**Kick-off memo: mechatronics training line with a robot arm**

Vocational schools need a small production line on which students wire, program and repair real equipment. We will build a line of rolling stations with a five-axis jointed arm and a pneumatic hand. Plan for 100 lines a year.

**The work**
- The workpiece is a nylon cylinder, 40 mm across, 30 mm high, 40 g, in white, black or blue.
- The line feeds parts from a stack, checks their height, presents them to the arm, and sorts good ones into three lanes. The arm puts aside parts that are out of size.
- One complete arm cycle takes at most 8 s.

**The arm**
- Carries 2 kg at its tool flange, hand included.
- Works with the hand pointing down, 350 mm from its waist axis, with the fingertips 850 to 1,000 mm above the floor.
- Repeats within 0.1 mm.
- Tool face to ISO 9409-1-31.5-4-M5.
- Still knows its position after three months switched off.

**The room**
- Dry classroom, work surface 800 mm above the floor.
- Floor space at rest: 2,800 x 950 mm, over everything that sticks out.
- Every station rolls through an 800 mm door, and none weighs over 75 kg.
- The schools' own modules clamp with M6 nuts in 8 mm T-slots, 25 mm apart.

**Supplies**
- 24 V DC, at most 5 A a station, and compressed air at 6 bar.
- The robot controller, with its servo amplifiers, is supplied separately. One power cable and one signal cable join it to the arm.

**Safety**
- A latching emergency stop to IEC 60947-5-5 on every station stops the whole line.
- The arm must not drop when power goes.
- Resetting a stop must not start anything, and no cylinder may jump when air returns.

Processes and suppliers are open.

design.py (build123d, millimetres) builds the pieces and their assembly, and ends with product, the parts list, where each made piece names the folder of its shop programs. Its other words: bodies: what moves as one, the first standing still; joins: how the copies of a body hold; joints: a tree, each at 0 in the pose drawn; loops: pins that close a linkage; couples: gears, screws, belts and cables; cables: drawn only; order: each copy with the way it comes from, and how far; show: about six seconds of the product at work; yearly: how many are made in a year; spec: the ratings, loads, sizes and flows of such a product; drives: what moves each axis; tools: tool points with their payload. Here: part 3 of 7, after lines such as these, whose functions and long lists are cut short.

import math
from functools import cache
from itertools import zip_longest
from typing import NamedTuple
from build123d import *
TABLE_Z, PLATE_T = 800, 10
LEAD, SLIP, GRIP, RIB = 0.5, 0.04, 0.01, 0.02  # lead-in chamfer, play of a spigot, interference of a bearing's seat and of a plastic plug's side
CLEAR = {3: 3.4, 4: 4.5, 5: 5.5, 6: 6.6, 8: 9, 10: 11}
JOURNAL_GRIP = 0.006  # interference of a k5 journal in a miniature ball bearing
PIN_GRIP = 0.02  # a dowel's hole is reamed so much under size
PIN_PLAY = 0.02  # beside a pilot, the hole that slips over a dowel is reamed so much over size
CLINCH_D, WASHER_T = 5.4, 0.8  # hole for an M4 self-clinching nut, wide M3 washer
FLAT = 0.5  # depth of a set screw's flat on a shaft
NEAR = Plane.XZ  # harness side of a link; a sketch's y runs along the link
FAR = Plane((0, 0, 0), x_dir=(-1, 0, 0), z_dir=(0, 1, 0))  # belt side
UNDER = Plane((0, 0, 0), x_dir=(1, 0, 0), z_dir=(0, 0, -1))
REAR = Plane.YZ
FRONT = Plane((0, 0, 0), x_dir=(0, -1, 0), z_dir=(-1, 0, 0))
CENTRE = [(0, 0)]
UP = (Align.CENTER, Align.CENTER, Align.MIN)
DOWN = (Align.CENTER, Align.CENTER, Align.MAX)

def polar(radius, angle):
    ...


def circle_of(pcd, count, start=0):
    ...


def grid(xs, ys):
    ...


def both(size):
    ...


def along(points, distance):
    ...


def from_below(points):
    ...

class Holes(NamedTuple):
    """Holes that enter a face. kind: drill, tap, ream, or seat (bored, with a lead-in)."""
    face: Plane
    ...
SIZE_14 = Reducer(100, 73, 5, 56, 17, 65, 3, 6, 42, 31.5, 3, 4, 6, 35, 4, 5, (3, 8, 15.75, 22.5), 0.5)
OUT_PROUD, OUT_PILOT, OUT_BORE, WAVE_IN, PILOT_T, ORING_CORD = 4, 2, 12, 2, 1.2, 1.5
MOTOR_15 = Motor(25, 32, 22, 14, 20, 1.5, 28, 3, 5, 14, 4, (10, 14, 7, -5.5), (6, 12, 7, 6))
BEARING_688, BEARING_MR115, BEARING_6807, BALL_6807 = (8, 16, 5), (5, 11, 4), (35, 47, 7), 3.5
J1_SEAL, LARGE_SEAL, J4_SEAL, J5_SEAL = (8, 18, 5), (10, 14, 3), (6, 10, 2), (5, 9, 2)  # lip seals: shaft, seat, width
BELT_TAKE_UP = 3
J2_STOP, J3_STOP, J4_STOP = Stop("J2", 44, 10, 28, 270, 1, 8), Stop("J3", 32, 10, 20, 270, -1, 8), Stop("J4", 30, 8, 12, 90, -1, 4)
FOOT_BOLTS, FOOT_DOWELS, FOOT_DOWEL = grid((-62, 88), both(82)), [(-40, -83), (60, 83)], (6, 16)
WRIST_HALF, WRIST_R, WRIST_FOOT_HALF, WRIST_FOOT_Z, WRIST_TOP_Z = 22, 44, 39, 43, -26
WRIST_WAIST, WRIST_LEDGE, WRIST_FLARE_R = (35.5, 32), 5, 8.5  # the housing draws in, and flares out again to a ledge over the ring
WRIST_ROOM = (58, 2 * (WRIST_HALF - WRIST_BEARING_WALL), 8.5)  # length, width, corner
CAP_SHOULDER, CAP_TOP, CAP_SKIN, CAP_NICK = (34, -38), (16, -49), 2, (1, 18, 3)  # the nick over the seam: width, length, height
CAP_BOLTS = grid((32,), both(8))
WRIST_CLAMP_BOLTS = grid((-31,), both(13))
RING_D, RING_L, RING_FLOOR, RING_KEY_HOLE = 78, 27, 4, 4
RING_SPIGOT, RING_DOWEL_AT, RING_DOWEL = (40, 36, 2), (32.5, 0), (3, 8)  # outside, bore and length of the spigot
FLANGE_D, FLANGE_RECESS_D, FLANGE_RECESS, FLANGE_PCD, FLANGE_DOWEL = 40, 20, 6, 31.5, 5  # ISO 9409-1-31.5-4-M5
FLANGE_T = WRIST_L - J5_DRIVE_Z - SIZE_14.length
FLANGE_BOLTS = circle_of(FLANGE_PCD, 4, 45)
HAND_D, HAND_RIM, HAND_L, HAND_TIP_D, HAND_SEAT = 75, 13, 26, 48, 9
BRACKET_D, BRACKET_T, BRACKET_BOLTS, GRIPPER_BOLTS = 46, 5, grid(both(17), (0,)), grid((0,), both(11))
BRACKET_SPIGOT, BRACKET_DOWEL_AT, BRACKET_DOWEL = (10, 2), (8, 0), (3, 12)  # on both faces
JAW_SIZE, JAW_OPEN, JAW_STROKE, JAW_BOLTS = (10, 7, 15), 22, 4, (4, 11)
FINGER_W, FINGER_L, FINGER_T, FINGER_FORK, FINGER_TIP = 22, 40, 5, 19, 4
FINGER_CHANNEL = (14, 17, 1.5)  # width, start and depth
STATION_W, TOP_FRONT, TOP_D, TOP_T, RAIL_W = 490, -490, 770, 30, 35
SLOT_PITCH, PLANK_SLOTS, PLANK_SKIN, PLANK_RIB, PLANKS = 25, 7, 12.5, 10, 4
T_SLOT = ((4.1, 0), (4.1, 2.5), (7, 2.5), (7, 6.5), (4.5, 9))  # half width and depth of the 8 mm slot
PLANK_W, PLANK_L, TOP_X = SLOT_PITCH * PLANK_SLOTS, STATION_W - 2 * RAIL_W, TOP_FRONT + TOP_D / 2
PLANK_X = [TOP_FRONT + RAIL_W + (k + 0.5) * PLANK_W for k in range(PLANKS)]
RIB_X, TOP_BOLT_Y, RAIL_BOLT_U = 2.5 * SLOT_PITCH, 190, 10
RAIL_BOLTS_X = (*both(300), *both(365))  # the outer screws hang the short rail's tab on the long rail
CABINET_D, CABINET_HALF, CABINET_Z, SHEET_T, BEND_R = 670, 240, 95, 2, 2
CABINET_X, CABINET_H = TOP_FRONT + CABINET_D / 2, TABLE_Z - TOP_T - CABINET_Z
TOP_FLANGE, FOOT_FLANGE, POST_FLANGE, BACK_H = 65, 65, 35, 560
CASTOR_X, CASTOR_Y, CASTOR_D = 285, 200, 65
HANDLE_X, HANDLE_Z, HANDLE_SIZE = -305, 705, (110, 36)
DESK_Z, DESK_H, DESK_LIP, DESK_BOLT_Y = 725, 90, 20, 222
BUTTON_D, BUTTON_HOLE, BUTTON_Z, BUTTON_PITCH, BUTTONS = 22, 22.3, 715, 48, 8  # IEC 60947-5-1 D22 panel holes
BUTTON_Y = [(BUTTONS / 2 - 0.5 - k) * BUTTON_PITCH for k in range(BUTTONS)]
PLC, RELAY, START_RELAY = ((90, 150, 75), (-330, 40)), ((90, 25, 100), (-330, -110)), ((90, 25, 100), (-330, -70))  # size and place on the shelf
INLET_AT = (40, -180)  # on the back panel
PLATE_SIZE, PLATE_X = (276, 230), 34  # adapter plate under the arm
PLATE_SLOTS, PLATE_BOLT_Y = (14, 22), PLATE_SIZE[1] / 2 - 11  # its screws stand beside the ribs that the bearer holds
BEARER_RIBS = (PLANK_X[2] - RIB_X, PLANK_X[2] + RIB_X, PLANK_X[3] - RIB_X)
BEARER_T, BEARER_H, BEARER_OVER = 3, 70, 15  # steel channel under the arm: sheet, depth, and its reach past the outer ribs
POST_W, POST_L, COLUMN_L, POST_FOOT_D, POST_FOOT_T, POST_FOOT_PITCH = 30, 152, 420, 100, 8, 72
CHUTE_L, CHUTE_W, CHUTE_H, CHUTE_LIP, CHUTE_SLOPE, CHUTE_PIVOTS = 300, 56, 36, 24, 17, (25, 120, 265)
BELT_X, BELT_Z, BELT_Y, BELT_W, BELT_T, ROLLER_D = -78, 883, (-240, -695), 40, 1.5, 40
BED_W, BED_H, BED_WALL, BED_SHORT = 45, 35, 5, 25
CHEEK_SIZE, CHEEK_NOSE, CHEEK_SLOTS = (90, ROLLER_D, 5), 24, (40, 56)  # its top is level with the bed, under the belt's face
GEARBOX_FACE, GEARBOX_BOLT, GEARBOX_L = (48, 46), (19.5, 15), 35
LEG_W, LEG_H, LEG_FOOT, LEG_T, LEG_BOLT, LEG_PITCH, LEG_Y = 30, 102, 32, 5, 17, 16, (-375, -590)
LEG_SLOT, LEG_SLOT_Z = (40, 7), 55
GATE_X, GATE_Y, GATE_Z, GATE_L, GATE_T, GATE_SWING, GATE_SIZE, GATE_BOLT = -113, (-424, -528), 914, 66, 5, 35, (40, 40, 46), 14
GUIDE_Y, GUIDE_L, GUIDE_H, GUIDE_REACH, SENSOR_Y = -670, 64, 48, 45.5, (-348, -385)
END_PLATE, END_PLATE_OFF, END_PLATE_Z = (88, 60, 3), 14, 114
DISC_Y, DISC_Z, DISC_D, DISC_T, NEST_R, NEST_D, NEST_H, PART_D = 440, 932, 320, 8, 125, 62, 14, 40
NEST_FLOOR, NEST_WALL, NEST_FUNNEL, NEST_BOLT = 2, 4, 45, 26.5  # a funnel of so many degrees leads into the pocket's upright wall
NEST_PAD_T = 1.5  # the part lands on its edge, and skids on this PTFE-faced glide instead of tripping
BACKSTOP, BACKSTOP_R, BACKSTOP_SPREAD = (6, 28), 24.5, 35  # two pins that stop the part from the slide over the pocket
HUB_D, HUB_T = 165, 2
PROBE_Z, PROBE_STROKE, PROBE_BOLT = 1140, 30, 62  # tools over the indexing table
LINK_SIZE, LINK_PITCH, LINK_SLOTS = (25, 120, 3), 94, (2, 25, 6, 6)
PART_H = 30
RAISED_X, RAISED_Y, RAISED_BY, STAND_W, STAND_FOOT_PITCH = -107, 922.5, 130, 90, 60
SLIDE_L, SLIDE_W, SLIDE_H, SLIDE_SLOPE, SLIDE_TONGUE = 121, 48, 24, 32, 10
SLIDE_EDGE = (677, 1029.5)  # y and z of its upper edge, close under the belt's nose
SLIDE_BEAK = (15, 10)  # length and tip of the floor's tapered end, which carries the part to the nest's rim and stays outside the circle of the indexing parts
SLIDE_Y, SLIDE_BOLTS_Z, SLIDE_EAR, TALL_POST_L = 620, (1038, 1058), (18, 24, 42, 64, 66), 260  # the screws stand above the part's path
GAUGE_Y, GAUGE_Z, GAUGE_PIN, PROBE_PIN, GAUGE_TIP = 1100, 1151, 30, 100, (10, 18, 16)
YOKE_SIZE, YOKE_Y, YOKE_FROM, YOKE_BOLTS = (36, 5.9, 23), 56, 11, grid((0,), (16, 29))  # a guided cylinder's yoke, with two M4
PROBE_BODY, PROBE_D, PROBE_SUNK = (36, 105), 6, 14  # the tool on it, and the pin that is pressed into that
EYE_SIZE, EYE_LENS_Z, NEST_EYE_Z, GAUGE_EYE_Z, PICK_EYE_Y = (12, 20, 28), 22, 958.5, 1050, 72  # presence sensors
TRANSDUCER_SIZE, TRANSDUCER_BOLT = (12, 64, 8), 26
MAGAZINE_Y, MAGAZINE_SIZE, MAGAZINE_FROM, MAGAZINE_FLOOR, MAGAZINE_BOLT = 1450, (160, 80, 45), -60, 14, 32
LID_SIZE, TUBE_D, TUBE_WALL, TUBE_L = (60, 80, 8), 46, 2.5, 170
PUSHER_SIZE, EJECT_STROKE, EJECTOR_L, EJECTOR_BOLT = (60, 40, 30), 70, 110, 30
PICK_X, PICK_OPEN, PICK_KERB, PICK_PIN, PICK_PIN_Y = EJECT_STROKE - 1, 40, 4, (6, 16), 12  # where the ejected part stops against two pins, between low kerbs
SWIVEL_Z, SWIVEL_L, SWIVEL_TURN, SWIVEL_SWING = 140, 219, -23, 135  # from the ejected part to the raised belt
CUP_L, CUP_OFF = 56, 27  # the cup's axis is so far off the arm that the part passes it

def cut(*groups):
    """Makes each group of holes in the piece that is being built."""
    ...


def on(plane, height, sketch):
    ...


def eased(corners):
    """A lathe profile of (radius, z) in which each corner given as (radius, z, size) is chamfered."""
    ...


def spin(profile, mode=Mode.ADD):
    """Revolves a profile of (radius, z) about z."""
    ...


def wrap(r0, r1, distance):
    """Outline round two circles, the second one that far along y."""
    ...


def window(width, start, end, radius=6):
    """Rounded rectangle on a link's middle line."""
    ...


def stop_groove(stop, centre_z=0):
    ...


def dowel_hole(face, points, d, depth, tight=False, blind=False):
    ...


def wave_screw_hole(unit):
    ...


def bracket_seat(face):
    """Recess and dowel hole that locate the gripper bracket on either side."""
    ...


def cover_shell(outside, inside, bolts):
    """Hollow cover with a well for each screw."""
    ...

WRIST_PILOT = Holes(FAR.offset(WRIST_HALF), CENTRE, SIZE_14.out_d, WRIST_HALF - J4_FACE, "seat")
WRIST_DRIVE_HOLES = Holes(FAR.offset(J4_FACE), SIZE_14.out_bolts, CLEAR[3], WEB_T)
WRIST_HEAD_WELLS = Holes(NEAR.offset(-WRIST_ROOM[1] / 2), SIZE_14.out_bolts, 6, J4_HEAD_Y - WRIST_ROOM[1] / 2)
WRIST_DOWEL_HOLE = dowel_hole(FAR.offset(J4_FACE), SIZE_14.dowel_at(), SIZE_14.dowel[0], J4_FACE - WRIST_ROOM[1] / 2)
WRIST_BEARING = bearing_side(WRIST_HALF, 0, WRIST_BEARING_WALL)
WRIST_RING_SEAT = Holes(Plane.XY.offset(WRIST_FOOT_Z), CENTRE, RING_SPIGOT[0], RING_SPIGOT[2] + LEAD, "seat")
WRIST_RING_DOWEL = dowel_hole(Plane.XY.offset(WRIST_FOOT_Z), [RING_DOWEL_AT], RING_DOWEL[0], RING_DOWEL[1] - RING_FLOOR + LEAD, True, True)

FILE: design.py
RING_LONG = [p for p in SIZE_14.bolts if abs(p[1]) < WRIST_HALF]
RING_SHORT = [p for p in SIZE_14.bolts if abs(p[1]) > WRIST_HALF]
WRIST_FOOT_HOLES = Holes(Plane.XY.offset(WRIST_FOOT_Z), RING_LONG, 3, 8, "tap", True)
WRIST_CAP_HOLES = Holes(UNDER.offset(-WRIST_TOP_Z), CAP_BOLTS, 3, 7, "tap", True)
WRIST_CLAMP_HOLES = WRIST_CAP_HOLES._replace(points=WRIST_CLAMP_BOLTS)
WRIST_CHEST = WRIST_R - 3


def wrist_outline():
    with BuildSketch() as outline:
        with BuildLine():
            flank = ThreePointArc((WRIST_CHEST, WRIST_TOP_Z), (WRIST_R, 0), WRIST_WAIST)
            Polyline(flank @ 1, (WRIST_FOOT_HALF, WRIST_FOOT_Z - WRIST_LEDGE), (WRIST_FOOT_HALF, WRIST_FOOT_Z), (0, WRIST_FOOT_Z), (0, WRIST_TOP_Z), flank @ 0)
        make_face()
        fillet(outline.vertices().sort_by_distance((*WRIST_WAIST, 0))[0], WRIST_FLARE_R)
        mirror(about=Plane.YZ)
    return outline.sketch


def wrist_room():
    with BuildSketch() as room:
        RectangleRounded(*WRIST_ROOM)
    return room.sketch


@cache
def make_wrist_housing():
    with BuildPart() as housing:
        extrude(NEAR * wrist_outline(), WRIST_HALF, both=True)
        extrude(wrist_room(), WRIST_FOOT_Z, both=True, mode=Mode.SUBTRACT)
        extrude(on(NEAR, WRIST_HALF, stop_groove(J4_STOP)), -J4_STOP.depth, mode=Mode.SUBTRACT)
        cut(WRIST_PILOT, WRIST_DRIVE_HOLES, WRIST_HEAD_WELLS, WRIST_DOWEL_HOLE, *WRIST_BEARING, WRIST_RING_SEAT, WRIST_RING_DOWEL, WRIST_FOOT_HOLES, WRIST_CAP_HOLES, WRIST_CLAMP_HOLES)
    return housing.part


def cap_body(skin=0):
    corners = [(x - skin, WRIST_TOP_Z - z - skin * (z < WRIST_TOP_Z)) for x, z in ((WRIST_CHEST, WRIST_TOP_Z), CAP_SHOULDER, CAP_TOP)]
    with BuildPart() as body:
        with BuildSketch(NEAR):
            Polygon(*corners, *[(-x, z) for x, z in corners[::-1]], align=None)
        extrude(amount=WRIST_HALF - skin, both=True)
        fillet([e for e in body.edges().filter_by(Axis.Y) if e.center().Z > 1], 10 - skin)
        fillet([e for e in body.edges() if e.center().Z > 1 and abs(e.center().Y) > WRIST_HALF - skin - 0.1], 3 - skin)
    return body.part


@cache
def make_wrist_cap():
    with BuildPart() as cap:
        add(cover_shell(cap_body(), cap_body(CAP_SKIN), CAP_BOLTS))
        with Locations((WRIST_CHEST - CAP_NICK[2] * (WRIST_CHEST - CAP_SHOULDER[0]) / (WRIST_TOP_Z - CAP_SHOULDER[1]), 0, CAP_NICK[2])):
            Cylinder(CAP_NICK[0] / 2, CAP_NICK[1], rotation=(90, 0, 0), mode=Mode.SUBTRACT)
    return cap.part


J5_SEAL_Z = RING_FLOOR - J5_SEAL[2]
RING_PROFILE = eased([(MOTOR_15.pilot_d / 2, 0, 0.3), (RING_SPIGOT[1] / 2, 0), (RING_SPIGOT[1] / 2, -RING_SPIGOT[2], 0.3), (RING_SPIGOT[0] / 2 - SLIP / 2, -RING_SPIGOT[2], LEAD),
                      (RING_SPIGOT[0] / 2 - SLIP / 2, 0), (RING_D / 2, 0, LEAD), (RING_D / 2, RING_L, LEAD), (SIZE_14.flange_d / 2 + SLIP / 2, RING_L, LEAD),
                      (SIZE_14.flange_d / 2 + SLIP / 2, RING_FLOOR), (J5_SEAL[1] / 2, RING_FLOOR, 0.3), (J5_SEAL[1] / 2, J5_SEAL_Z - 0.3), (MOTOR_15.pilot_d / 2, J5_SEAL_Z - 0.3)])
# The last hole lies in line with the set screw of the J5 wave generator
RING_HOLES = (Holes(UNDER, from_below(RING_LONG + MOTOR_15.bolts), CLEAR[3], RING_FLOOR), Holes(UNDER, RING_SHORT, 3, RING_FLOOR, "tap"),
              dowel_hole(UNDER, [RING_DOWEL_AT], RING_DOWEL[0], RING_FLOOR),
              Holes(REAR.offset(RING_D / 2), [(0, RING_FLOOR - wave_screw_hole(SIZE_14).points[0][1])], RING_KEY_HOLE, (RING_D - SIZE_14.flange_d) / 2 + 0.5))


@cache
def make_wrist_ring():
    with BuildPart() as ring:
        spin(RING_PROFILE)
        cut(*RING_HOLES)
    return ring.part


FLANGE_PROFILE = eased([(0, -OUT_PILOT), (OUT_BORE / 2 - SLIP / 2, -OUT_PILOT, 0.3), (OUT_BORE / 2 - SLIP / 2, 0), (FLANGE_D / 2, 0, 0.3), (FLANGE_D / 2, FLANGE_T, LEAD),
                        (FLANGE_RECESS_D / 2, FLANGE_T, LEAD), (FLANGE_RECESS_D / 2, FLANGE_T - FLANGE_RECESS), (0, FLANGE_T - FLANGE_RECESS)])
FLANGE_FACE, FLANGE_SCREWS, FLANGE_WELL = Plane.XY.offset(FLANGE_T), SIZE_14.out_bolts[1:], 3.5
FLANGE_HOLES = (Holes(FLANGE_FACE, FLANGE_BOLTS, 5, FLANGE_T, "tap"), Holes(FLANGE_FACE, SIZE_14.out_bolts[:1], FLANGE_DOWEL, FLANGE_T, "ream"),
                Holes(FLANGE_FACE, FLANGE_SCREWS, CLEAR[3], FLANGE_T), Holes(FLANGE_FACE, FLANGE_SCREWS, 6, FLANGE_WELL),
                dowel_hole(FLANGE_FACE, SIZE_14.dowel_at(-1), SIZE_14.dowel[0] + PIN_PLAY, FLANGE_T))


@cache
def make_tool_flange():
    with BuildPart() as flange:
        spin(FLANGE_PROFILE)
        cut(*FLANGE_HOLES)
    return flange.part


# ================================================================ Hand
HAND_PROFILE = eased([(0, -4), (FLANGE_RECESS_D / 2 - SLIP / 2, -4, LEAD), (FLANGE_RECESS_D / 2 - SLIP / 2, 0), (HAND_D / 2, 0, LEAD), (HAND_D / 2, HAND_RIM),
                      (HAND_D / 2 - 4, HAND_RIM + 7), (HAND_TIP_D / 2, HAND_L), (0, HAND_L)])
HAND_FACE = Plane.XY.offset(HAND_L)
HAND_HOLES = (Holes(HAND_FACE, FLANGE_BOLTS, CLEAR[5], HAND_L), Holes(HAND_FACE, FLANGE_BOLTS, 9.5, HAND_L - HAND_SEAT), Holes(HAND_FACE, BRACKET_BOLTS, 4, 8, "tap", True),
              Holes(UNDER, SIZE_14.out_bolts[:1], FLANGE_DOWEL - PIN_GRIP, 7, "ream", True), *bracket_seat(HAND_FACE))

@cache
def make_hand_adapter():
    with BuildPart() as adapter:
        spin(HAND_PROFILE)
        cut(*HAND_HOLES)
    return adapter.part


BRACKET_SPIGOT_R = (BRACKET_SPIGOT[0] - SLIP) / 2
BRACKET_PROFILE = eased([(0, -BRACKET_SPIGOT[1]), (BRACKET_SPIGOT_R, -BRACKET_SPIGOT[1], 0.3), (BRACKET_SPIGOT_R, 0), (BRACKET_D / 2, 0, LEAD), (BRACKET_D / 2, BRACKET_T, LEAD),
                         (BRACKET_SPIGOT_R, BRACKET_T), (BRACKET_SPIGOT_R, BRACKET_T + BRACKET_SPIGOT[1], 0.3), (0, BRACKET_T + BRACKET_SPIGOT[1])])
BRACKET_HOLES = (Holes(UNDER, BRACKET_BOLTS + GRIPPER_BOLTS, CLEAR[4], BRACKET_T), Holes(UNDER, GRIPPER_BOLTS, 8, 2.5), dowel_hole(UNDER, [BRACKET_DOWEL_AT], BRACKET_DOWEL[0], BRACKET_T, True))


@cache
def make_gripper_bracket():
    with BuildPart() as bracket:
        spin(BRACKET_PROFILE)
        cut(*BRACKET_HOLES)
    return bracket.part


FINGER_HOLES = Holes(Plane.XY.offset(FINGER_T), grid((0,), JAW_BOLTS), CLEAR[3], FINGER_T)


def finger_outline():
    """Two prongs, which taper to their tips."""
    half, fork = FINGER_W / 2, FINGER_L - FINGER_FORK
    side = [(half - 2, 0.5), (half, fork), (half, FINGER_L), (half - FINGER_TIP, FINGER_L), (2, fork)]
    with BuildSketch() as outline:
        Polygon(*side, *[(-x, y) for x, y in side[::-1]], align=None)
        fillet(outline.vertices(), 1.5)
    return outline.sketch


def finger_channel():
    """Its two parallel edges centre a round part and hold it square, along the whole length of the prongs."""
    width, start, _ = FINGER_CHANNEL
    return window(width, start, FINGER_L + 8, 3.5)


@cache
def make_finger():
    with BuildPart() as finger:
        extrude(finger_outline(), FINGER_T)
        extrude(finger_channel(), FINGER_CHANNEL[2], mode=Mode.SUBTRACT)
        cut(FINGER_HOLES)
    return finger.part


# ================================================================ Station tops
def slot_x(k):
    return TOP_FRONT + RAIL_W + (k + 0.5) * SLOT_PITCH


def t_slot(x, y, turn=0):
    """Corners of a slot in a face that looks along +y, turned about its mouth."""
    corners = [*T_SLOT, *[(-half, depth) for half, depth in T_SLOT[::-1]]]
    return [(x + v.X, y + v.Y) for v in (Vector(half, -depth).rotate(Axis.Z, turn) for half, depth in corners)]


def plank_section():
    half, under = PLANK_W / 2, TOP_T - PLANK_SKIN
    ribs = [(x + side * PLANK_RIB / 2, z) for x in both(RIB_X) for side, z in ((-1, under), (-1, 0), (1, 0), (1, under))]
    slots = [corner for k in range(PLANK_SLOTS) for corner in t_slot(half - (k + 0.5) * SLOT_PITCH, TOP_T)]
    return [(-half, under), *ribs, (half, under), (half, TOP_T), *slots, (-half, TOP_T)], []


def rail_section():
    outline = [(0, 0), (RAIL_W, 0), *t_slot(RAIL_W, 12, -90), (RAIL_W, TOP_T), *t_slot(RAIL_W / 2, TOP_T), (0, TOP_T)]
    return outline, [[(4, 6), (22, 6), (22, 17), (4, 17)]]


def post_section():
    half = POST_W / 2
    corners = [corner for turn in (0, 90, 180, 270) for corner in (polar(half * math.sqrt(2), turn + 45), *t_slot(*polar(half, turn + 90), turn))]
    return [(round(x, 3), round(y, 3)) for x, y in corners], []


def section_face(section):
    outline, voids = section
    with BuildSketch() as face:
        Polygon(*outline, align=None)
        for void in voids:
            Polygon(*void, align=None, mode=Mode.SUBTRACT)
    return face.sketch


PLANK_HOLES = Holes(NEAR, [(-RIB_X, -TOP_BOLT_Y), (RIB_X, TOP_BOLT_Y), *grid(both(RIB_X), both(PLATE_BOLT_Y))], 5, 10, "tap", True)


def rail_holes(length):
    return Holes(NEAR, grid((RAIL_BOLT_U,), RAIL_BOLTS_X if length == TOP_D else both(TOP_BOLT_Y)), 5, 6, "tap")


@cache
def make_plank():
    with BuildPart() as plank:
        extrude(section_face(plank_section()), PLANK_L / 2, both=True)
        cut(PLANK_HOLES)
    return plank.part


@cache
def make_rail(length):
    with BuildPart() as rail:
        extrude(section_face(rail_section()), length / 2, both=True)
        cut(rail_holes(length))
    return rail.part


@cache
def make_rail_cap(end):
    with BuildPart() as cap:
        extrude(section_face((grid((0, RAIL_W), (0,)) + grid((RAIL_W, 0), (TOP_T,)), [])), 3, dir=(0, 0, end))
        extrude(offset(section_face((rail_section()[1][0], [])), RIB, kind=Kind.INTERSECTION, mode=Mode.PRIVATE), 8, dir=(0, 0, -end))
    return cap.part


T_NUT_HOLE = Holes(Plane.XY.offset(-0.5), CENTRE, 6, 5.9, "tap")


@cache
def make_t_nut():
    with BuildPart() as nut:
        with Locations((0, 0, -T_SLOT[1][1])):
            Box(13.6, 16, 3.9, align=DOWN)
            Box(7.8, 16, 2, align=UP)
        cut(T_NUT_HOLE)
    return nut.part


PLATE_BOLTS = grid([slot_x(k) for k in PLATE_SLOTS], both(PLATE_BOLT_Y))
PLATE_HOLES = (Holes(Plane.XY.offset(PLATE_T), PLATE_BOLTS, CLEAR[6], PLATE_T), Holes(Plane.XY.offset(PLATE_T), FOOT_BOLTS, 8, PLATE_T, "tap"),
               dowel_hole(Plane.XY.offset(PLATE_T), FOOT_DOWELS, FOOT_DOWEL[0], PLATE_T, True))


def plate_outline():
    with BuildSketch() as outline:
        with Locations((PLATE_X, 0)):
            RectangleRounded(*PLATE_SIZE, 5)
    return outline.sketch


@cache
def make_adapter_plate():
    with BuildPart() as plate:
        extrude(plate_outline(), PLATE_T)
        cut(*PLATE_HOLES)
    return plate.part


# ================================================================ Cabinets
def folded(width, left, right, t=SHEET_T, r=BEND_R):
    """Section of a sheet that lies on y = 0, with a flange of that height turned up at either edge."""
    half, corners = width / 2, []
    corners += [(-half + t, t), (-half + t, left), (-half, left), (-half, 0)] if left else [(-half, t), (-half, 0)]
    corners += [(half, 0), (half, right), (half - t, right), (half - t, t)] if right else [(half, 0), (half, t)]
    with BuildSketch() as section:
        Polygon(*corners, align=None)
        for x, flange in ((-1, left), (1, right)):
            for radius, corner in ((r + t, Vector(x * half, 0)), (r, Vector(x * (half - t), t))):
                if flange:
                    fillet([v for v in section.vertices() if (v.center() - corner).length < 1e-6], radius)
    return section.sketch


SIDE_CORNER = SHEET_T + BEND_R
TOP_BOLTS = [*((x, TOP_BOLT_Y) for x in (TOP_FRONT + RAIL_W - RAIL_BOLT_U, TOP_FRONT + TOP_D - RAIL_W + RAIL_BOLT_U)), *((TOP_X + x, PLANK_L / 2 + RAIL_BOLT_U) for x in RAIL_BOLTS_X)]
DESK_BOLTS_Z = (DESK_Z - 25, DESK_Z + 25)
SIDE_Z = CABINET_Z + CABINET_H / 2


def top_bolts(side):
    """Screws that hold rails and planks, on the far (1) or the near (-1) side of a station."""
    return [*((x, side * y) for x, y in TOP_BOLTS), *((x - side * RIB_X, side * TOP_BOLT_Y) for x in PLANK_X)]


def side_holes(side):
    """Holes in the top, foot and front flange of a cabinet side, whose x runs to the rear on the far side and to the front on the near one."""
    return (Holes(FAR.offset(CABINET_H / 2), [(-side * (x - CABINET_X), CABINET_HALF - abs(y)) for x, y in top_bolts(side)], CLEAR[5], SHEET_T),
            Holes(NEAR.offset(CABINET_H / 2), grid(both(CASTOR_X), (CABINET_HALF - CASTOR_Y,)), CLEAR[10], SHEET_T),
            Holes((FRONT if side > 0 else REAR).offset(CABINET_D / 2), [(-side * (z - SIDE_Z), CABINET_HALF - DESK_BOLT_Y) for z in DESK_BOLTS_Z], CLINCH_D, SHEET_T))


def handle_outline(side=1, grow=0):
    with BuildSketch() as outline:
        with Locations((side * (HANDLE_X - CABINET_X), HANDLE_Z - SIDE_Z)):
            SlotOverall(HANDLE_SIZE[0] + 2 * grow, HANDLE_SIZE[1] + 2 * grow)
    return outline.sketch


SIDE_TAB = (TOP_D - CABINET_D, 12)  # the top flange runs on under the overhang, this far off the panel's face


@cache
def make_cabinet_side(side):
    with BuildPart() as panel:
        extrude(REAR * folded(CABINET_H, FOOT_FLANGE, TOP_FLANGE), CABINET_D / 2 - SIDE_CORNER, both=True)
        extrude(NEAR * folded(CABINET_D, POST_FLANGE, POST_FLANGE), CABINET_H / 2 - SIDE_CORNER, both=True)
        with Locations((side * (CABINET_D / 2 - SIDE_CORNER + SIDE_TAB[0] / 2), CABINET_H / 2, SIDE_TAB[1])):
            Box(SIDE_TAB[0], SHEET_T, TOP_FLANGE - SIDE_TAB[1], align=(Align.CENTER, Align.MAX, Align.MIN))
        extrude(handle_outline(side), SHEET_T, mode=Mode.SUBTRACT)
        cut(*side_holes(side))
    return panel.part


@cache
def make_handle():
    with BuildPart() as handle:
        extrude(handle_outline(1, 5), -2)
        extrude(handle_outline(), 18)
        extrude(on(Plane.XY, -2, handle_outline(1, -2)), 18, mode=Mode.SUBTRACT)
        for side in both(1):  # a barb on each long wall catches behind the sheet
            y = HANDLE_Z - SIDE_Z + side * HANDLE_SIZE[1] / 2
            with BuildSketch(REAR.offset(HANDLE_X - CABINET_X)):
                Polygon((y, SHEET_T), (y + side * 0.6, SHEET_T), (y, SHEET_T + 4), align=None)
            extrude(amount=10, both=True)
    return handle.part


SHELF_SIZE = (CABINET_D - 2 * SHEET_T, 2 * (CABINET_HALF - SIDE_CORNER), SHEET_T)
BACK_SIZE = (2 * (CABINET_HALF - SIDE_CORNER), BACK_H, SHEET_T)


def control_bolts(size, x=0, y=0):
    return grid((x - size[0] / 2 - 7, x + size[0] / 2 + 7), (y,))


SHELF_HOLES = (Holes(Plane.XY.offset(SHEET_T), grid(both(CASTOR_X), both(CASTOR_Y)), CLEAR[10], SHEET_T),
               Holes(Plane.XY.offset(SHEET_T), [p for size, (x, y) in (PLC, RELAY, START_RELAY) for p in control_bolts(size, x - CABINET_X, y)], CLINCH_D, SHEET_T))


def rounded(size, radius=3):
    with BuildSketch() as outline:
        RectangleRounded(*size[:2], radius)
    return outline.sketch


@cache
def make_shelf():
    with BuildPart() as shelf:
        extrude(rounded(SHELF_SIZE), SHEET_T)
        cut(*SHELF_HOLES)
    return shelf.part


@cache
def make_back_panel():
    with BuildPart() as back:
        extrude(rounded(BACK_SIZE), SHEET_T)
        cut(Holes(Plane.XY.offset(SHEET_T), [INLET_AT], BUTTON_HOLE, SHEET_T))
    return back.part


BEARER_X, BEARER_W = (BEARER_RIBS[0] + BEARER_RIBS[-1]) / 2, BEARER_RIBS[-1] - BEARER_RIBS[0] + 2 * BEARER_OVER
BEARER_HOLES = Holes(Plane.XY.offset(BEARER_T), grid([x - BEARER_X for x in BEARER_RIBS], both(PLATE_BOLT_Y)), CLEAR[5], BEARER_T)


@cache
def make_bearer():
    """Its back lies level between the cabinet's top flanges, and is screwed to the planks' ribs. Its two webs run on under the flanges and are welded to the side walls."""
    with BuildPart() as bearer:
        extrude(NEAR * folded(BEARER_W, BEARER_H, BEARER_H, BEARER_T, BEARER_T), CABINET_HALF - SHEET_T, both=True)
        with Locations(*[(0, y) for y in both(CABINET_HALF)]):
            Box(BEARER_W, 2 * (TOP_FLANGE + LEAD), 3 * BEARER_T, align=UP, mode=Mode.SUBTRACT)
        cut(BEARER_HOLES)
    return bearer.part


DESK_LIP_L = 2 * (CABINET_HALF - POST_FLANGE - 5)
DESK_HOLES = (Holes(Plane.XY.offset(SHEET_T), grid(BUTTON_Y, (BUTTON_Z - DESK_Z,)), BUTTON_HOLE, SHEET_T),
              Holes(Plane.XY.offset(SHEET_T), grid(both(DESK_BOLT_Y), [z - DESK_Z for z in DESK_BOLTS_Z]), CLEAR[4], SHEET_T))


def desk_face():
    with BuildSketch() as face:
        with Locations((0, SIDE_CORNER / 2 + 1)):
            RectangleRounded(2 * CABINET_HALF - 8, DESK_H - SIDE_CORNER - 2, 6)
    return face.sketch


@cache
def make_button_panel():
    with BuildPart() as desk:
        extrude(desk_face(), SHEET_T)
        extrude(REAR * folded(DESK_H, DESK_LIP, 0), DESK_LIP_L / 2, both=True)
        cut(*DESK_HOLES)
    return desk.part


@cache
def make_button_body():
    """Switch with its bezel and legend plate."""
    with BuildPart() as body:
        spin([(0, -40), (BUTTON_D / 2 - 1, -40), (BUTTON_D / 2 - 1, -10), (BUTTON_D / 2, -10), (BUTTON_D / 2, 0), (14.5, 0), (14.5, 9), (8, 9), (8, 4), (0, 4)])
        with Locations((0, 14)):
            Box(30, 58, 1.5, align=UP)
    return body.part


@cache
def make_stop_switch():
    """Latches when struck and is twisted free; a contact block on each side opens one channel."""
    with BuildPart() as body:
        add(make_button_body())
        with Locations(*[(x, 0, -12) for x in both(5.5)]):
            Box(9, 8, 32, align=DOWN)
    return body.part


@cache
def make_inlet():
    with BuildPart() as inlet:
        spin([(0, -30), (BUTTON_D / 2 - 1, -30), (BUTTON_D / 2 - 1, -10), (BUTTON_D / 2, -10), (BUTTON_D / 2, 0), (14.5, 0), (14.5, 4), (8, 4), (8, -8), (0, -8)])
    return inlet.part


@cache
def make_panel_nut():
    with BuildPart() as nut:
        with BuildSketch():
            RegularPolygon(13.5, 6, major_radius=False)
            Circle(BUTTON_D / 2, mode=Mode.SUBTRACT)
        extrude(amount=-5)
    return nut.part


@cache
def make_button_cap(d, height):
    with BuildPart() as cap:
        spin(eased([(0, 4), (8, 4), (8, 9), (12, 9), (12, height - 10), (d / 2, height - 8), (d / 2, height, 3), (0, height)]))
    return cap.part


@cache
def make_castor():
    with BuildPart() as castor:
        Cylinder(5, 16, align=UP)
        Cylinder(24, 14, align=DOWN)
        with BuildSketch(NEAR):
            Polygon((-24, -13), (8, -72), (30, -72), (24, -13), align=None)
        extrude(amount=17, both=True)
        with Locations((0, 0, -20)):
            Box(80, 28, 60, align=DOWN, mode=Mode.SUBTRACT)
        with Locations(NEAR.location * Pos(19, CASTOR_D / 2 - CABINET_Z)):
            Cylinder(CASTOR_D / 2, 24)
            Cylinder(5, 38)
    return castor.part


@cache
def make_clinch_nut():  # M4
    with BuildPart() as nut:
        spin([(2, -0.9), (CLINCH_D / 2, -0.9), (CLINCH_D / 2, 0), (3.95, 0), (3.95, 2), (2, 2)])
    return nut.part


@cache
def make_nut():  # ISO 4032 M10
    with BuildPart() as nut:
        with BuildSketch():
            RegularPolygon(8, 6, major_radius=False)
            Circle(5, mode=Mode.SUBTRACT)
        extrude(amount=8.4)
    return nut.part


@cache
def make_control(size):
    """Case of a PLC or a relay, with a screw lug at each end."""
    with BuildPart() as case:
        Box(*size, align=UP)
        with Locations(*[(x, 0, size[2]) for x in both(size[0] / 2)]):
            Box(30, size[1], 40, mode=Mode.SUBTRACT)
        Box(size[0] + 28, 16, 3, align=UP)
        cut(Holes(Plane.XY.offset(3), control_bolts(size), CLEAR[4], 3))
    return case.part


LINK_HOLES = Holes(Plane.XY.offset(LINK_SIZE[2]), grid((0,), both(LINK_PITCH / 2)), CLEAR[6], LINK_SIZE[2])


@cache
def make_station_link():
    with BuildPart() as link:
        extrude(rounded(LINK_SIZE), LINK_SIZE[2])
        cut(LINK_HOLES)
    return link.part


@cache
def make_knob():
    """Star knob with a cap over its stud."""
    with BuildPart() as knob:
        spin(eased([(0, -10), (3, -10), (3, 0), (7, 0), (7, 8), (17, 10), (17, 22, 2), (8.5, 22), (8.5, 21), (8, 21), (8, 22.5, 0.8), (0, 22.5)]))
        with Locations((0, 0, 16)), PolarLocations(19, 6):
            Cylinder(5, 16, mode=Mode.SUBTRACT)
    return knob.part


# ================================================================ Posts and chutes
CAP_PEG_D, CAP_PEG_RIB = 5, 0.04


def post_holes(length):
    return Holes(UNDER, CENTRE, 6, 14, "tap", True), Holes(Plane.XY.offset(length), CENTRE, CAP_PEG_D, 10, blind=True)


@cache
def make_post(length):
    with BuildPart() as post:
        extrude(section_face(post_section()), length)
        cut(*post_holes(length))
    return post.part


@cache
def make_post_cap():
    with BuildPart() as cap:
        extrude(rounded((POST_W, POST_W), 2), 3)
        Cylinder(CAP_PEG_D / 2 + CAP_PEG_RIB, 8, align=DOWN)
    return cap.part


POST_FOOT_PROFILE = eased([(0, 0), (POST_FOOT_D / 2, 0, LEAD), (POST_FOOT_D / 2, POST_FOOT_T, 2), (0, POST_FOOT_T)])
POST_FOOT_BOLTS = grid((0,), both(POST_FOOT_PITCH / 2))
POST_FOOT_HOLES = (Holes(UNDER, CENTRE + POST_FOOT_BOLTS, CLEAR[6], POST_FOOT_T), Holes(UNDER, CENTRE, 11, 4))


@cache
def make_post_foot():
    with BuildPart() as foot:
        spin(POST_FOOT_PROFILE)
        cut(*POST_FOOT_HOLES)
    return foot.part


CHUTE_PIVOT_Z = 20
CHUTE_HOLES = [Holes(side.offset(CHUTE_W / 2), [(way * x, CHUTE_PIVOT_Z) for x in CHUTE_PIVOTS], CLEAR[6], SHEET_T) for side, way in ((NEAR, 1), (FAR, -1))]


@cache
def make_chute():
    with BuildPart() as chute:
        extrude(REAR * folded(CHUTE_W, CHUTE_H, CHUTE_H), CHUTE_L - SIDE_CORNER - SHEET_T)
        extrude(NEAR.shift_origin((CHUTE_L / 2, 0, 0)) * folded(CHUTE_L, 0, CHUTE_LIP), CHUTE_W / 2 - SIDE_CORNER, both=True)
        cut(*CHUTE_HOLES)
    return chute.part


def on_slide(y, z):
    """A place beside the slide, along its floor and above it."""
    x, up, _ = Vector(SLIDE_EDGE[0] - y, z - SLIDE_EDGE[1]).rotate(Axis.Z, SLIDE_SLOPE)
    return x, up + SHEET_T


@cache
def make_slide():
    """A flat tongue reaches between the roller's cheeks. The walls end upright, and one rises to an ear for the screws."""
    (first, second, third, fourth, top), lean = SLIDE_EAR, (SLIDE_H - SIDE_CORNER) * math.tan(math.radians(SLIDE_SLOPE))
    with BuildPart() as slide:
        extrude(on(REAR, SLIDE_TONGUE, folded(SLIDE_W, SLIDE_H, SLIDE_H)), SLIDE_L - SLIDE_TONGUE)
        Box(SLIDE_TONGUE, SLIDE_W - 2 * SIDE_CORNER, SHEET_T, align=(Align.MIN, Align.CENTER, Align.MIN))
        with BuildSketch():
            Polygon(*grid((SLIDE_L + SLIDE_BEAK[0],), both(SLIDE_BEAK[1] / 2)), *grid((SLIDE_L,), both(SIDE_CORNER - SLIDE_W / 2)), align=None)
        extrude(amount=SHEET_T)
        with BuildSketch(NEAR.offset(-SLIDE_W / 2)):
            Polygon((first, SLIDE_H), (fourth, SLIDE_H), (third, top), (second, top), align=None)
        extrude(amount=SHEET_T)
        with BuildSketch(NEAR):
            Polygon((SLIDE_L, SIDE_CORNER), (SLIDE_L, SLIDE_H), (SLIDE_L - lean, SLIDE_H), align=None)
        extrude(amount=SLIDE_W, both=True, mode=Mode.SUBTRACT)
        cut(Holes(NEAR.offset(SHEET_T - SLIDE_W / 2), [on_slide(SLIDE_Y, z) for z in SLIDE_BOLTS_Z], CLEAR[6], SHEET_T))
    return slide.part


END_PLATE_HOLES = Holes(Plane.XY.offset(END_PLATE[2]), grid((-END_PLATE_OFF,), both(20)), CLEAR[6], END_PLATE[2])


@cache
def make_end_plate():
    with BuildPart() as plate:
        extrude(rounded(END_PLATE, 8), END_PLATE[2])
        cut(END_PLATE_HOLES)
    return plate.part


# ================================================================ Conveyor
BED_Z, BED_Y, BED_L = BELT_Z + (ROLLER_D - BED_H) / 2, sum(BELT_Y) / 2, BELT_Y[0] - BELT_Y[1] - 2 * BED_SHORT
CHEEK_BOLTS_Y = [end + way * s for end, way in zip(BELT_Y, (-1, 1)) for s in CHEEK_SLOTS]
GATE_BOLTS = grid(both(GATE_BOLT), (BED_Z - BELT_Z,))
BED_HOLES = [Holes(FRONT.offset(BED_W / 2), [*((BED_Y - y, BELT_Z - BED_Z) for y in CHEEK_BOLTS_Y), *((BED_Y - y + d, 0) for y in LEG_Y for d in both(LEG_PITCH / 2)),
                                             *((BED_Y - y + d, 0) for y in GATE_Y for d, _ in GATE_BOLTS)], 4, BED_WALL, "tap"),
             Holes(REAR.offset(BED_W / 2), [*((y - BED_Y, BELT_Z - BED_Z) for y in CHEEK_BOLTS_Y), *((y - BED_Y, 0) for y in SENSOR_Y)], 4, BED_WALL, "tap")]


@cache
def make_conveyor_bed():
    with BuildPart() as bed:
        Box(BED_W, BED_L, BED_H)
        Box(BED_W - 2 * BED_WALL, BED_L, BED_H - 2 * BED_WALL, mode=Mode.SUBTRACT)
        cut(*BED_HOLES)
    return bed.part


CHEEK_FACE = Plane.XY.offset(CHEEK_SIZE[2])
CHEEK_HOLES = (Holes(CHEEK_FACE, CENTRE, BEARING_688[1] - GRIP, CHEEK_SIZE[2], "ream"), Holes(CHEEK_FACE, grid(both(GEARBOX_BOLT[0]), both(GEARBOX_BOLT[1])), 4, CHEEK_SIZE[2], "tap"))


def cheek_outline():
    with BuildSketch() as outline:
        with Locations((CHEEK_SIZE[0] / 2 - CHEEK_NOSE, 0)):
            RectangleRounded(*CHEEK_SIZE[:2], 6)
        with Locations(*grid(CHEEK_SLOTS, (0,))):
            SlotCenterToCenter(BELT_TAKE_UP, 5, mode=Mode.SUBTRACT)
    return outline.sketch


@cache
def make_roller_cheek():
    with BuildPart() as cheek:
        extrude(cheek_outline(), CHEEK_SIZE[2])
        cut(*CHEEK_HOLES)
    return cheek.part


def roller_profile(stub):
    """stub: how far the journal runs on into the gearmotor."""
    face, end, journal = BED_W / 2 - 1, BED_W / 2 + CHEEK_SIZE[2], (BEARING_688[0] + JOURNAL_GRIP) / 2
    nose = [(journal, end), (journal - GRIP, end + LEAD), (journal - GRIP, end + stub, LEAD)] if stub else [(journal, end, LEAD)]
    half = [(ROLLER_D / 2, face, LEAD), (journal + 1, face), (journal + 1, BED_W / 2), (journal, BED_W / 2)]
    return eased([(0, -end), (journal, -end, LEAD), *[(r, -z, *lead) for r, z, *lead in half[::-1]], *half, *nose, (0, end + stub)])


ROLLER_STUB, ROLLER_FLAT_FROM = 18, BED_W / 2 + CHEEK_SIZE[2] + 1


@cache
def make_roller(stub):
    with BuildPart() as roller:
        spin(roller_profile(stub))
        if stub:
            with Locations((BEARING_688[0] / 2 - 2 * FLAT, 0, ROLLER_FLAT_FROM)):
                Box(2, 8, stub, align=(Align.MIN, Align.CENTER, Align.MIN), mode=Mode.SUBTRACT)
    return roller.part


@cache
def make_conveyor_belt():
    with BuildPart() as belt:
        for radius, mode in ((ROLLER_D / 2 + BELT_T, Mode.ADD), (ROLLER_D / 2, Mode.SUBTRACT)):
            extrude(wrap(radius, radius, BELT_Y[0] - BELT_Y[1]), BELT_W / 2, both=True, mode=mode)
    return belt.part


GEARBOX_HOLES = Holes(Plane.XY.offset(GEARBOX_L), [(side * GEARBOX_BOLT[0], side * GEARBOX_BOLT[1]) for side in both(1)], CLEAR[4], GEARBOX_L)


@cache
def make_gearbox():
    with BuildPart() as box:
        extrude(rounded(GEARBOX_FACE), GEARBOX_L)
        Cylinder(8.05, 24, align=UP, mode=Mode.SUBTRACT)
        cut(GEARBOX_HOLES)
    return box.part


@cache
def make_gearmotor_can():
    with BuildPart() as can:
        spin(eased([(0, 0), (21, 0), (21, 66, 3), (0, 66)]))
    return can.part


@cache
def make_gearmotor_output():
    with BuildPart() as sleeve:
        with BuildSketch(Plane.XY.offset(1.05)):
            Circle(8)
            Circle(BEARING_688[0] / 2, mode=Mode.SUBTRACT)
            with Locations((BEARING_688[0] / 2 - 2 * FLAT, 0)):
                Rectangle(2, 6, align=(Align.MIN, Align.CENTER))
        extrude(amount=22.9)
    return sleeve.part


LEG_HOLES = (Holes(Plane.XY.offset(LEG_T), [(LEG_FOOT / 2 - LEG_BOLT, 0)], CLEAR[6], LEG_T),
             Holes(REAR.offset(LEG_FOOT / 2), grid(both(LEG_PITCH / 2), (BED_Z - TABLE_Z,)), CLEAR[4], LEG_T))


@cache
def make_leg():
    with BuildPart() as leg:
        extrude(NEAR * folded(LEG_FOOT, 0, LEG_H, LEG_T, LEG_T), LEG_W / 2, both=True)
        with BuildSketch(REAR.offset(LEG_FOOT / 2)):
            with Locations((0, LEG_SLOT_Z)):
                SlotOverall(*LEG_SLOT, rotation=90)
        extrude(amount=-LEG_T, mode=Mode.SUBTRACT)
        cut(*LEG_HOLES)
    return leg.part


STAND_PITCH = GATE_Y[0] - GATE_Y[1] - 2 * GATE_BOLT  # it takes the bed's inner pair of actuator holes
STAND_HOLES = (Holes(Plane.XY.offset(LEG_T), grid((LEG_FOOT / 2 - LEG_BOLT,), both(STAND_FOOT_PITCH / 2)), CLEAR[6], LEG_T),
               Holes(REAR.offset(LEG_FOOT / 2), grid(both(STAND_PITCH / 2), (BED_Z - TABLE_Z + RAISED_BY,)), CLEAR[4], LEG_T))


@cache
def make_stand():
    with BuildPart() as stand:
        extrude(NEAR * folded(LEG_FOOT, 0, LEG_H + RAISED_BY, LEG_T, LEG_T), STAND_W / 2, both=True)
        cut(*STAND_HOLES)
    return stand.part


GUIDE_Z = GATE_Z + SHEET_T - GUIDE_H / 2
GUIDE_HOLES = Holes(UNDER, [(BELT_Y[1] + s - GUIDE_Y, GUIDE_Z - BELT_Z) for s in CHEEK_SLOTS], CLEAR[4], SHEET_T)


@cache
def make_end_guide():
    """Its flange crosses the belt at the deflectors' angle, and turns all that is left into the last chute."""
    run = (GUIDE_REACH - SIDE_CORNER) / math.tan(math.radians(GATE_SWING))
    with BuildPart() as guide:
        extrude(REAR * folded(GUIDE_H, 0, GUIDE_REACH), GUIDE_L, dir=(1, 0, 0))
        with BuildSketch(NEAR):
            Polygon((GUIDE_L, SIDE_CORNER), (GUIDE_L, GUIDE_REACH), (GUIDE_L - run, GUIDE_REACH), align=None)
        extrude(amount=GUIDE_H, both=True, mode=Mode.SUBTRACT)
        cut(GUIDE_HOLES)
    return guide.part


@cache
def make_part_sensor():
    """On its bracket, from the screw's hole; y is up."""
    with BuildPart() as sensor:
        with Locations((0, 16)):
            Box(20, 52, 3, align=UP)
        with Locations((0, 32)):
            Box(20, 20, 30, align=UP)
        cut(Holes(Plane.XY.offset(3), CENTRE, CLEAR[4], 3))
    return sensor.part


@cache
def make_presence_sensor():
    """From the screw in its foot; it looks along +y."""
    with BuildPart() as sensor:
        Box(EYE_SIZE[0], 16, 3, align=UP)
        with Locations((0, 8)):
            Box(*EYE_SIZE, align=(Align.CENTER, Align.MIN, Align.MIN))
        cut(Holes(Plane.XY.offset(3), CENTRE, CLEAR[6], 3), Holes(FAR.offset(8 + EYE_SIZE[1]), [(0, EYE_LENS_Z)], 7, 0.5))
    return sensor.part


GATE_PIVOT, GATE_SHAFT = BELT_X - BED_W / 2 - GATE_X, 6
GATE_BODY_HOLES = Holes(Plane.XY.offset(GATE_SIZE[2] - 6), GATE_BOLTS, CLEAR[4], GATE_SIZE[2])
GATE_TOP = GATE_Z - BELT_Z


@cache
def make_gate_actuator():
    with BuildPart() as body:
        with Locations((0, 2, 0)):
            Box(GATE_SIZE[0], GATE_SIZE[2], GATE_SIZE[1], align=UP)
        chamfer(body.edges().filter_by(Axis.Y).group_by(Axis.Z)[-1], 2)
        with Locations(*[(x, 2, GATE_SIZE[1]) for x in (*both(7), 0)], *[(x, 2, GATE_SIZE[1] - z) for x, z in grid(both(GATE_SIZE[0] / 2), (7, 14))]):  # grooves for the end sensors
            Box(3, GATE_SIZE[2], 3, mode=Mode.SUBTRACT)
        with Locations(FAR.location * Pos(0, GATE_PIVOT, -12)):
            Cylinder(5.05, 40, align=UP, mode=Mode.SUBTRACT)
        cut(GATE_BODY_HOLES)
    return body.part


GATE_SHAFT_HOLE = Holes(Plane.XY.offset(GATE_T - 0.5), CENTRE, 3, 8, "tap")


def gate_key():
    with BuildSketch() as key:
        Circle(GATE_SHAFT / 2 + 1)
        Rectangle(GATE_SHAFT, 10, mode=Mode.INTERSECT)
    return key.sketch


@cache
def make_keyed_shaft(length):
    with BuildPart() as shaft:
        Cylinder(5, length - 0.05, align=DOWN)
        extrude(gate_key(), GATE_T - 0.5)
        cut(GATE_SHAFT_HOLE)
    return shaft.part


def arm_outline(length, root_r):
    """A waisted arm with a round end at the pivot and at the tip."""
    with BuildSketch() as outline:
        Circle(root_r)
        with Locations((0, -length)):
            Circle(8)
        Rectangle(10, length, align=(Align.CENTER, Align.MAX))
        fillet([v for v in outline.vertices() if abs(abs(v.X) - 5) < 1e-6], 20)
    return outline.sketch


@cache
def make_deflector():
    with BuildPart() as arm:
        extrude(arm_outline(GATE_L, 9), GATE_T)
        Box(GATE_SHAFT + 0.2, GATE_SHAFT + 2.2, GATE_T, align=UP, mode=Mode.SUBTRACT)
    return arm.part


@cache
def make_washer():  # ISO 7093 M3
    with BuildPart() as washer:
        spin([(1.6, 0), (4.5, 0), (4.5, WASHER_T), (1.6, WASHER_T)])
    return washer.part


# ================================================================ Indexing table
DISC_FACE = Plane.XY.offset(DISC_T)
NEST_PLACES = [Rot(0, 0, 90 * k) * Pos(*polar(NEST_R, 135)) for k in range(4)]  # the first lies under the slide, with its +y toward it
NEST_BOLTS, DISC_BOLTS = grid(both(NEST_BOLT), (0,)), circle_of(36, 3)
NEST_FIXINGS = [tuple((place * Pos(x, y)).position)[:2] for place in NEST_PLACES for x, y in NEST_BOLTS]
DISC_HOLES = (Holes(DISC_FACE, NEST_FIXINGS, CLEAR[4], DISC_T), Holes(DISC_FACE, DISC_BOLTS, CLEAR[5], DISC_T))
INDEX_BOLTS, INDEX_H = grid((0,), both(44)), DISC_Z - TABLE_Z
INDEX_HOLES = Holes(Plane.XY.offset(INDEX_H), DISC_BOLTS, 5, 9, "tap")


def disc_outline():
    with BuildSketch() as outline:
        Circle(DISC_D / 2)
        Circle(10.1, mode=Mode.SUBTRACT)
    return outline.sketch


@cache
def make_index_disc():
    with BuildPart() as disc:
        extrude(disc_outline(), DISC_T)
        cut(*DISC_HOLES)
    return disc.part


@cache
def make_hub_plate():
    with BuildPart() as plate:
        Cylinder(HUB_D / 2, HUB_T, align=UP)
        cut(Holes(Plane.XY.offset(HUB_T), DISC_BOLTS, CLEAR[5], HUB_T))
    return plate.part


POCKET_R = PART_D / 2 + 0.5
MOUTH_R = round(POCKET_R + (NEST_H - NEST_FLOOR - NEST_WALL) / math.tan(math.radians(NEST_FUNNEL)), 1)
NEST_PROFILE = eased([(0, 0), (NEST_D / 2, 0, LEAD), (NEST_D / 2, NEST_H), (MOUTH_R, NEST_H), (POCKET_R, NEST_FLOOR + NEST_WALL), (POCKET_R, NEST_FLOOR), (0, NEST_FLOOR)])
BACKSTOPS_AT = [polar(BACKSTOP_R, angle - 90) for angle in both(BACKSTOP_SPREAD)]
NEST_HOLES = (Holes(UNDER, NEST_BOLTS, 4, 7.2, "tap", True), dowel_hole(UNDER, from_below(BACKSTOPS_AT), BACKSTOP[0], NEST_H, True))


@cache
def make_nest():
    with BuildPart() as nest:
        spin(NEST_PROFILE)
        cut(*NEST_HOLES)
    return nest.part


@cache
def make_nest_pad():
    with BuildPart() as pad:
        Cylinder(PART_D / 2, NEST_PAD_T, align=UP)
    return pad.part


@cache
def make_index_motor():
    with BuildPart() as motor:
        extrude(rounded((70, 106), 6), 3)
        extrude(rounded((66, 66), 8), INDEX_H - 10.05)
        with Locations((0, 0, INDEX_H)):
            Cylinder(10.05, 45, align=DOWN, mode=Mode.SUBTRACT)
        cut(Holes(Plane.XY.offset(3), INDEX_BOLTS, CLEAR[6], 3))
    return motor.part

@cache
def make_index_output():
    with BuildPart() as output:
        spin([(0, INDEX_H - 44.95), (10, INDEX_H - 44.95), (10, INDEX_H - 10), (26, INDEX_H - 10), (26, INDEX_H), (10, INDEX_H), (10, INDEX_H + DISC_T), (0, INDEX_H + DISC_T)])
        cut(INDEX_HOLES)
    return output.part


COLUMN_OFF = 6 * SLOT_PITCH
PROBE_REACH, PROBE_BOLTS = round(COLUMN_OFF * math.sqrt(2) - NEST_R - POST_W / 2), grid((0,), both(PROBE_BOLT))


TRANSDUCER_BOLTS = grid((0,), both(TRANSDUCER_BOLT))
PROBE_SIDE = Plane((-20, 0, 24), x_dir=(0, 0, 1), z_dir=(-1, 0, 0))
PROBE_SIDE_HOLES = Holes(PROBE_SIDE, TRANSDUCER_BOLTS, 3, 5, "tap")


@cache
def make_probe_cylinder():
    with BuildPart() as body:
        Box(POST_W, 2 * PROBE_BOLT + 16, 3, align=UP)
        Box(40, 100, 34, align=UP)
        with Locations(*[NEAR.location * Pos(x, 18, -40) for x in both(10)]):
            Cylinder(5.05, 100, align=UP, mode=Mode.SUBTRACT)
        cut(Holes(Plane.XY.offset(3), PROBE_BOLTS, CLEAR[6], 3), PROBE_SIDE_HOLES)
    return body.part


YOKE_HOLES = Holes(NEAR.offset(YOKE_Y), YOKE_BOLTS, 4, YOKE_SIZE[1], "tap")
TOOL_BOLTS = grid(both(PROBE_BODY[0] / 3), (0,))
PROBE_BRACKET_HOLES = (Holes(Plane.XY.offset(GATE_T), YOKE_BOLTS + along(TOOL_BOLTS, PROBE_REACH), CLEAR[4], GATE_T), Holes(Plane.XY.offset(GATE_T), [(0, PROBE_REACH)], CLEAR[PROBE_D], GATE_T))
PROBE_BODY_PROFILE = eased([(0, 0), (PROBE_BODY[0] / 2, 0, LEAD), (PROBE_BODY[0] / 2, PROBE_BODY[1], 2), (0, PROBE_BODY[1])])
PROBE_BODY_HOLES = (Holes(UNDER, TOOL_BOLTS, 4, 9, "tap", True), dowel_hole(UNDER, CENTRE, PROBE_D, PROBE_SUNK, True, True))


@cache
def make_probe_carriage():
    """The guided cylinder's two rods and their yoke."""
    with BuildPart() as carriage:
        with Locations((0, -YOKE_Y, YOKE_FROM)):
            Box(*YOKE_SIZE, align=(Align.CENTER, Align.MIN, Align.MIN))
        with Locations(*[NEAR.location * Pos(x, 18, -39.95) for x in both(10)]):
            Cylinder(5, 92, align=UP)
        cut(YOKE_HOLES)
    return carriage.part


@cache
def make_probe_bracket():
    """Reaches from under the yoke out over the part."""
    with BuildPart() as bracket:
        extrude(window(YOKE_SIZE[0], YOKE_FROM - 2, PROBE_REACH + PROBE_BODY[0] / 2), GATE_T)
        cut(*PROBE_BRACKET_HOLES)
    return bracket.part


@cache
def make_probe_body():
    with BuildPart() as body:
        spin(PROBE_BODY_PROFILE)
        cut(*PROBE_BODY_HOLES)
    return body.part


@cache
def make_transducer():
    """Reads the place of the piston's magnet, and so the height at which the tip meets the part."""
    with BuildPart() as case:
        extrude(rounded(TRANSDUCER_SIZE, 2), TRANSDUCER_SIZE[2])
        cut(Holes(Plane.XY.offset(TRANSDUCER_SIZE[2]), TRANSDUCER_BOLTS, CLEAR[3], TRANSDUCER_SIZE[2]))
    return case.part


GAUGE_TIP_PROFILE = eased([(0, 0), (GAUGE_TIP[0] / 2, 0), (GAUGE_TIP[1] / 2, GAUGE_TIP[2] - 4), (GAUGE_TIP[1] / 2, GAUGE_TIP[2], 1), (0, GAUGE_TIP[2])])
GAUGE_TIP_HOLE = dowel_hole(UNDER, CENTRE, PROBE_D, 10, True, True)


@cache
def make_gauge_tip():
    with BuildPart() as tip:
        spin(GAUGE_TIP_PROFILE)
        cut(GAUGE_TIP_HOLE)
    return tip.part


# ================================================================ Stack magazine and swivel arm
MAGAZINE_BOLTS, CHANNEL_W = grid((0,), both(MAGAZINE_BOLT)), TUBE_D - 2 * TUBE_WALL
MAGAZINE_HOLES = Holes(Plane.XY.offset(MAGAZINE_SIZE[2]), MAGAZINE_BOLTS, CLEAR[6], MAGAZINE_SIZE[2])

PICK_PINS_AT = grid((round(PICK_X + 0.2 + math.sqrt(((PART_D + PICK_PIN[0]) / 2) ** 2 - PICK_PIN_Y ** 2), 1),), both(PICK_PIN_Y))
PICK_PIN_HOLES = dowel_hole(Plane.XY.offset(MAGAZINE_FLOOR), PICK_PINS_AT, PICK_PIN[0], MAGAZINE_FLOOR, True)


def magazine_section():
    side = [(MAGAZINE_SIZE[1] / 2, 0), (MAGAZINE_SIZE[1] / 2, MAGAZINE_SIZE[2]), (CHANNEL_W / 2, MAGAZINE_SIZE[2]), (CHANNEL_W / 2, MAGAZINE_FLOOR)]
    return [*side, *[(-y, z) for y, z in side[::-1]]], []


@cache
def make_magazine_base():
    with BuildPart() as base:
        extrude(on(REAR, MAGAZINE_FROM, section_face(magazine_section())), MAGAZINE_SIZE[0], dir=(1, 0, 0))
        with Locations((PICK_OPEN, 0, MAGAZINE_FLOOR + PICK_KERB)):
            Box(*MAGAZINE_SIZE, align=(Align.MIN, Align.CENTER, Align.MIN), mode=Mode.SUBTRACT)
        cut(MAGAZINE_HOLES, PICK_PIN_HOLES)
    return base.part


LID_HOLES = Holes(Plane.XY.offset(LID_SIZE[2]), MAGAZINE_BOLTS, CLEAR[6], LID_SIZE[2])


@cache
def make_magazine_lid():
    with BuildPart() as lid:
        extrude(rounded(LID_SIZE, 12), LID_SIZE[2])
        cut(LID_HOLES, Holes(LID_HOLES.face, CENTRE, TUBE_D + 0.2, LID_SIZE[2]))
    return lid.part


@cache
def make_magazine_tube():
    with BuildPart() as tube:
        Cylinder(TUBE_D / 2, TUBE_L, align=UP)
        Cylinder(CHANNEL_W / 2, TUBE_L, align=UP, mode=Mode.SUBTRACT)
    return tube.part


PUSHER_HOLE = Holes(FRONT, CENTRE, 6, 12, "tap", True)
ROD_Z, ROD_X = MAGAZINE_FLOOR + PUSHER_SIZE[2] / 2 + 0.5, -PART_D / 2 - 1 - PUSHER_SIZE[0]
EJECTOR_BOLTS = grid((0,), both(EJECTOR_BOLT))
EJECTOR_X = -6 * SLOT_PITCH  # from the magazine to the cylinder's foot
EJECTOR_NOSE = ROD_X - EJECTOR_X - 4


@cache
def make_pusher():
    with BuildPart() as pusher:
        Box(*PUSHER_SIZE, align=(Align.MIN, Align.CENTER, Align.CENTER))
        cut(PUSHER_HOLE)
    return pusher.part


@cache
def make_ejector_cylinder():
    with BuildPart() as body:
        extrude(rounded((24, 2 * EJECTOR_BOLT + 16)), 3)
        with Locations((EJECTOR_NOSE, 0, 0)):
            Box(EJECTOR_L, 32, ROD_Z + 16, align=(Align.MAX, Align.CENTER, Align.MIN))
        chamfer(body.edges().filter_by(Axis.X).group_by(Axis.Z)[-1], 5)
        cut(Holes(Plane.XY.offset(3), EJECTOR_BOLTS, CLEAR[6], 3), Holes(REAR.offset(EJECTOR_NOSE), [(0, ROD_Z)], 8.1, EJECT_STROKE + 20.05))
    return body.part


@cache
def make_ejector_rod():
    with BuildPart() as rod:
        Cylinder(4, EJECT_STROKE + 24, align=DOWN)
        Cylinder(3, 10, align=UP)
    return rod.part


SWIVEL_FACE, SWIVEL_X, MAGAZINE_X = Plane(Rot(0, 0, SWIVEL_TURN) * REAR.location), slot_x(12), slot_x(16)
SWIVEL_REST = round(math.degrees(math.asin((MAGAZINE_FLOOR + PART_H + CUP_L - SWIVEL_Z) / SWIVEL_L)), 1)
SWIVEL_RUN = polar(polar(SWIVEL_L, SWIVEL_REST)[0], 90 + SWIVEL_TURN)  # from the shaft's axis to the ejected part
CUP_PLANE = (MAGAZINE_X + PICK_X - SWIVEL_RUN[0] - SWIVEL_X) / math.cos(math.radians(SWIVEL_TURN))
SWIVEL_OUT, SWIVEL_Y = round(CUP_PLANE - CUP_OFF - GATE_T, 1), round(MAGAZINE_Y - SWIVEL_RUN[1] - polar(CUP_PLANE, SWIVEL_TURN)[1], 1)
CUP_HOLE = Holes(Plane.XY.offset(GATE_T), [(0, -SWIVEL_L)], 5, GATE_T, "tap")
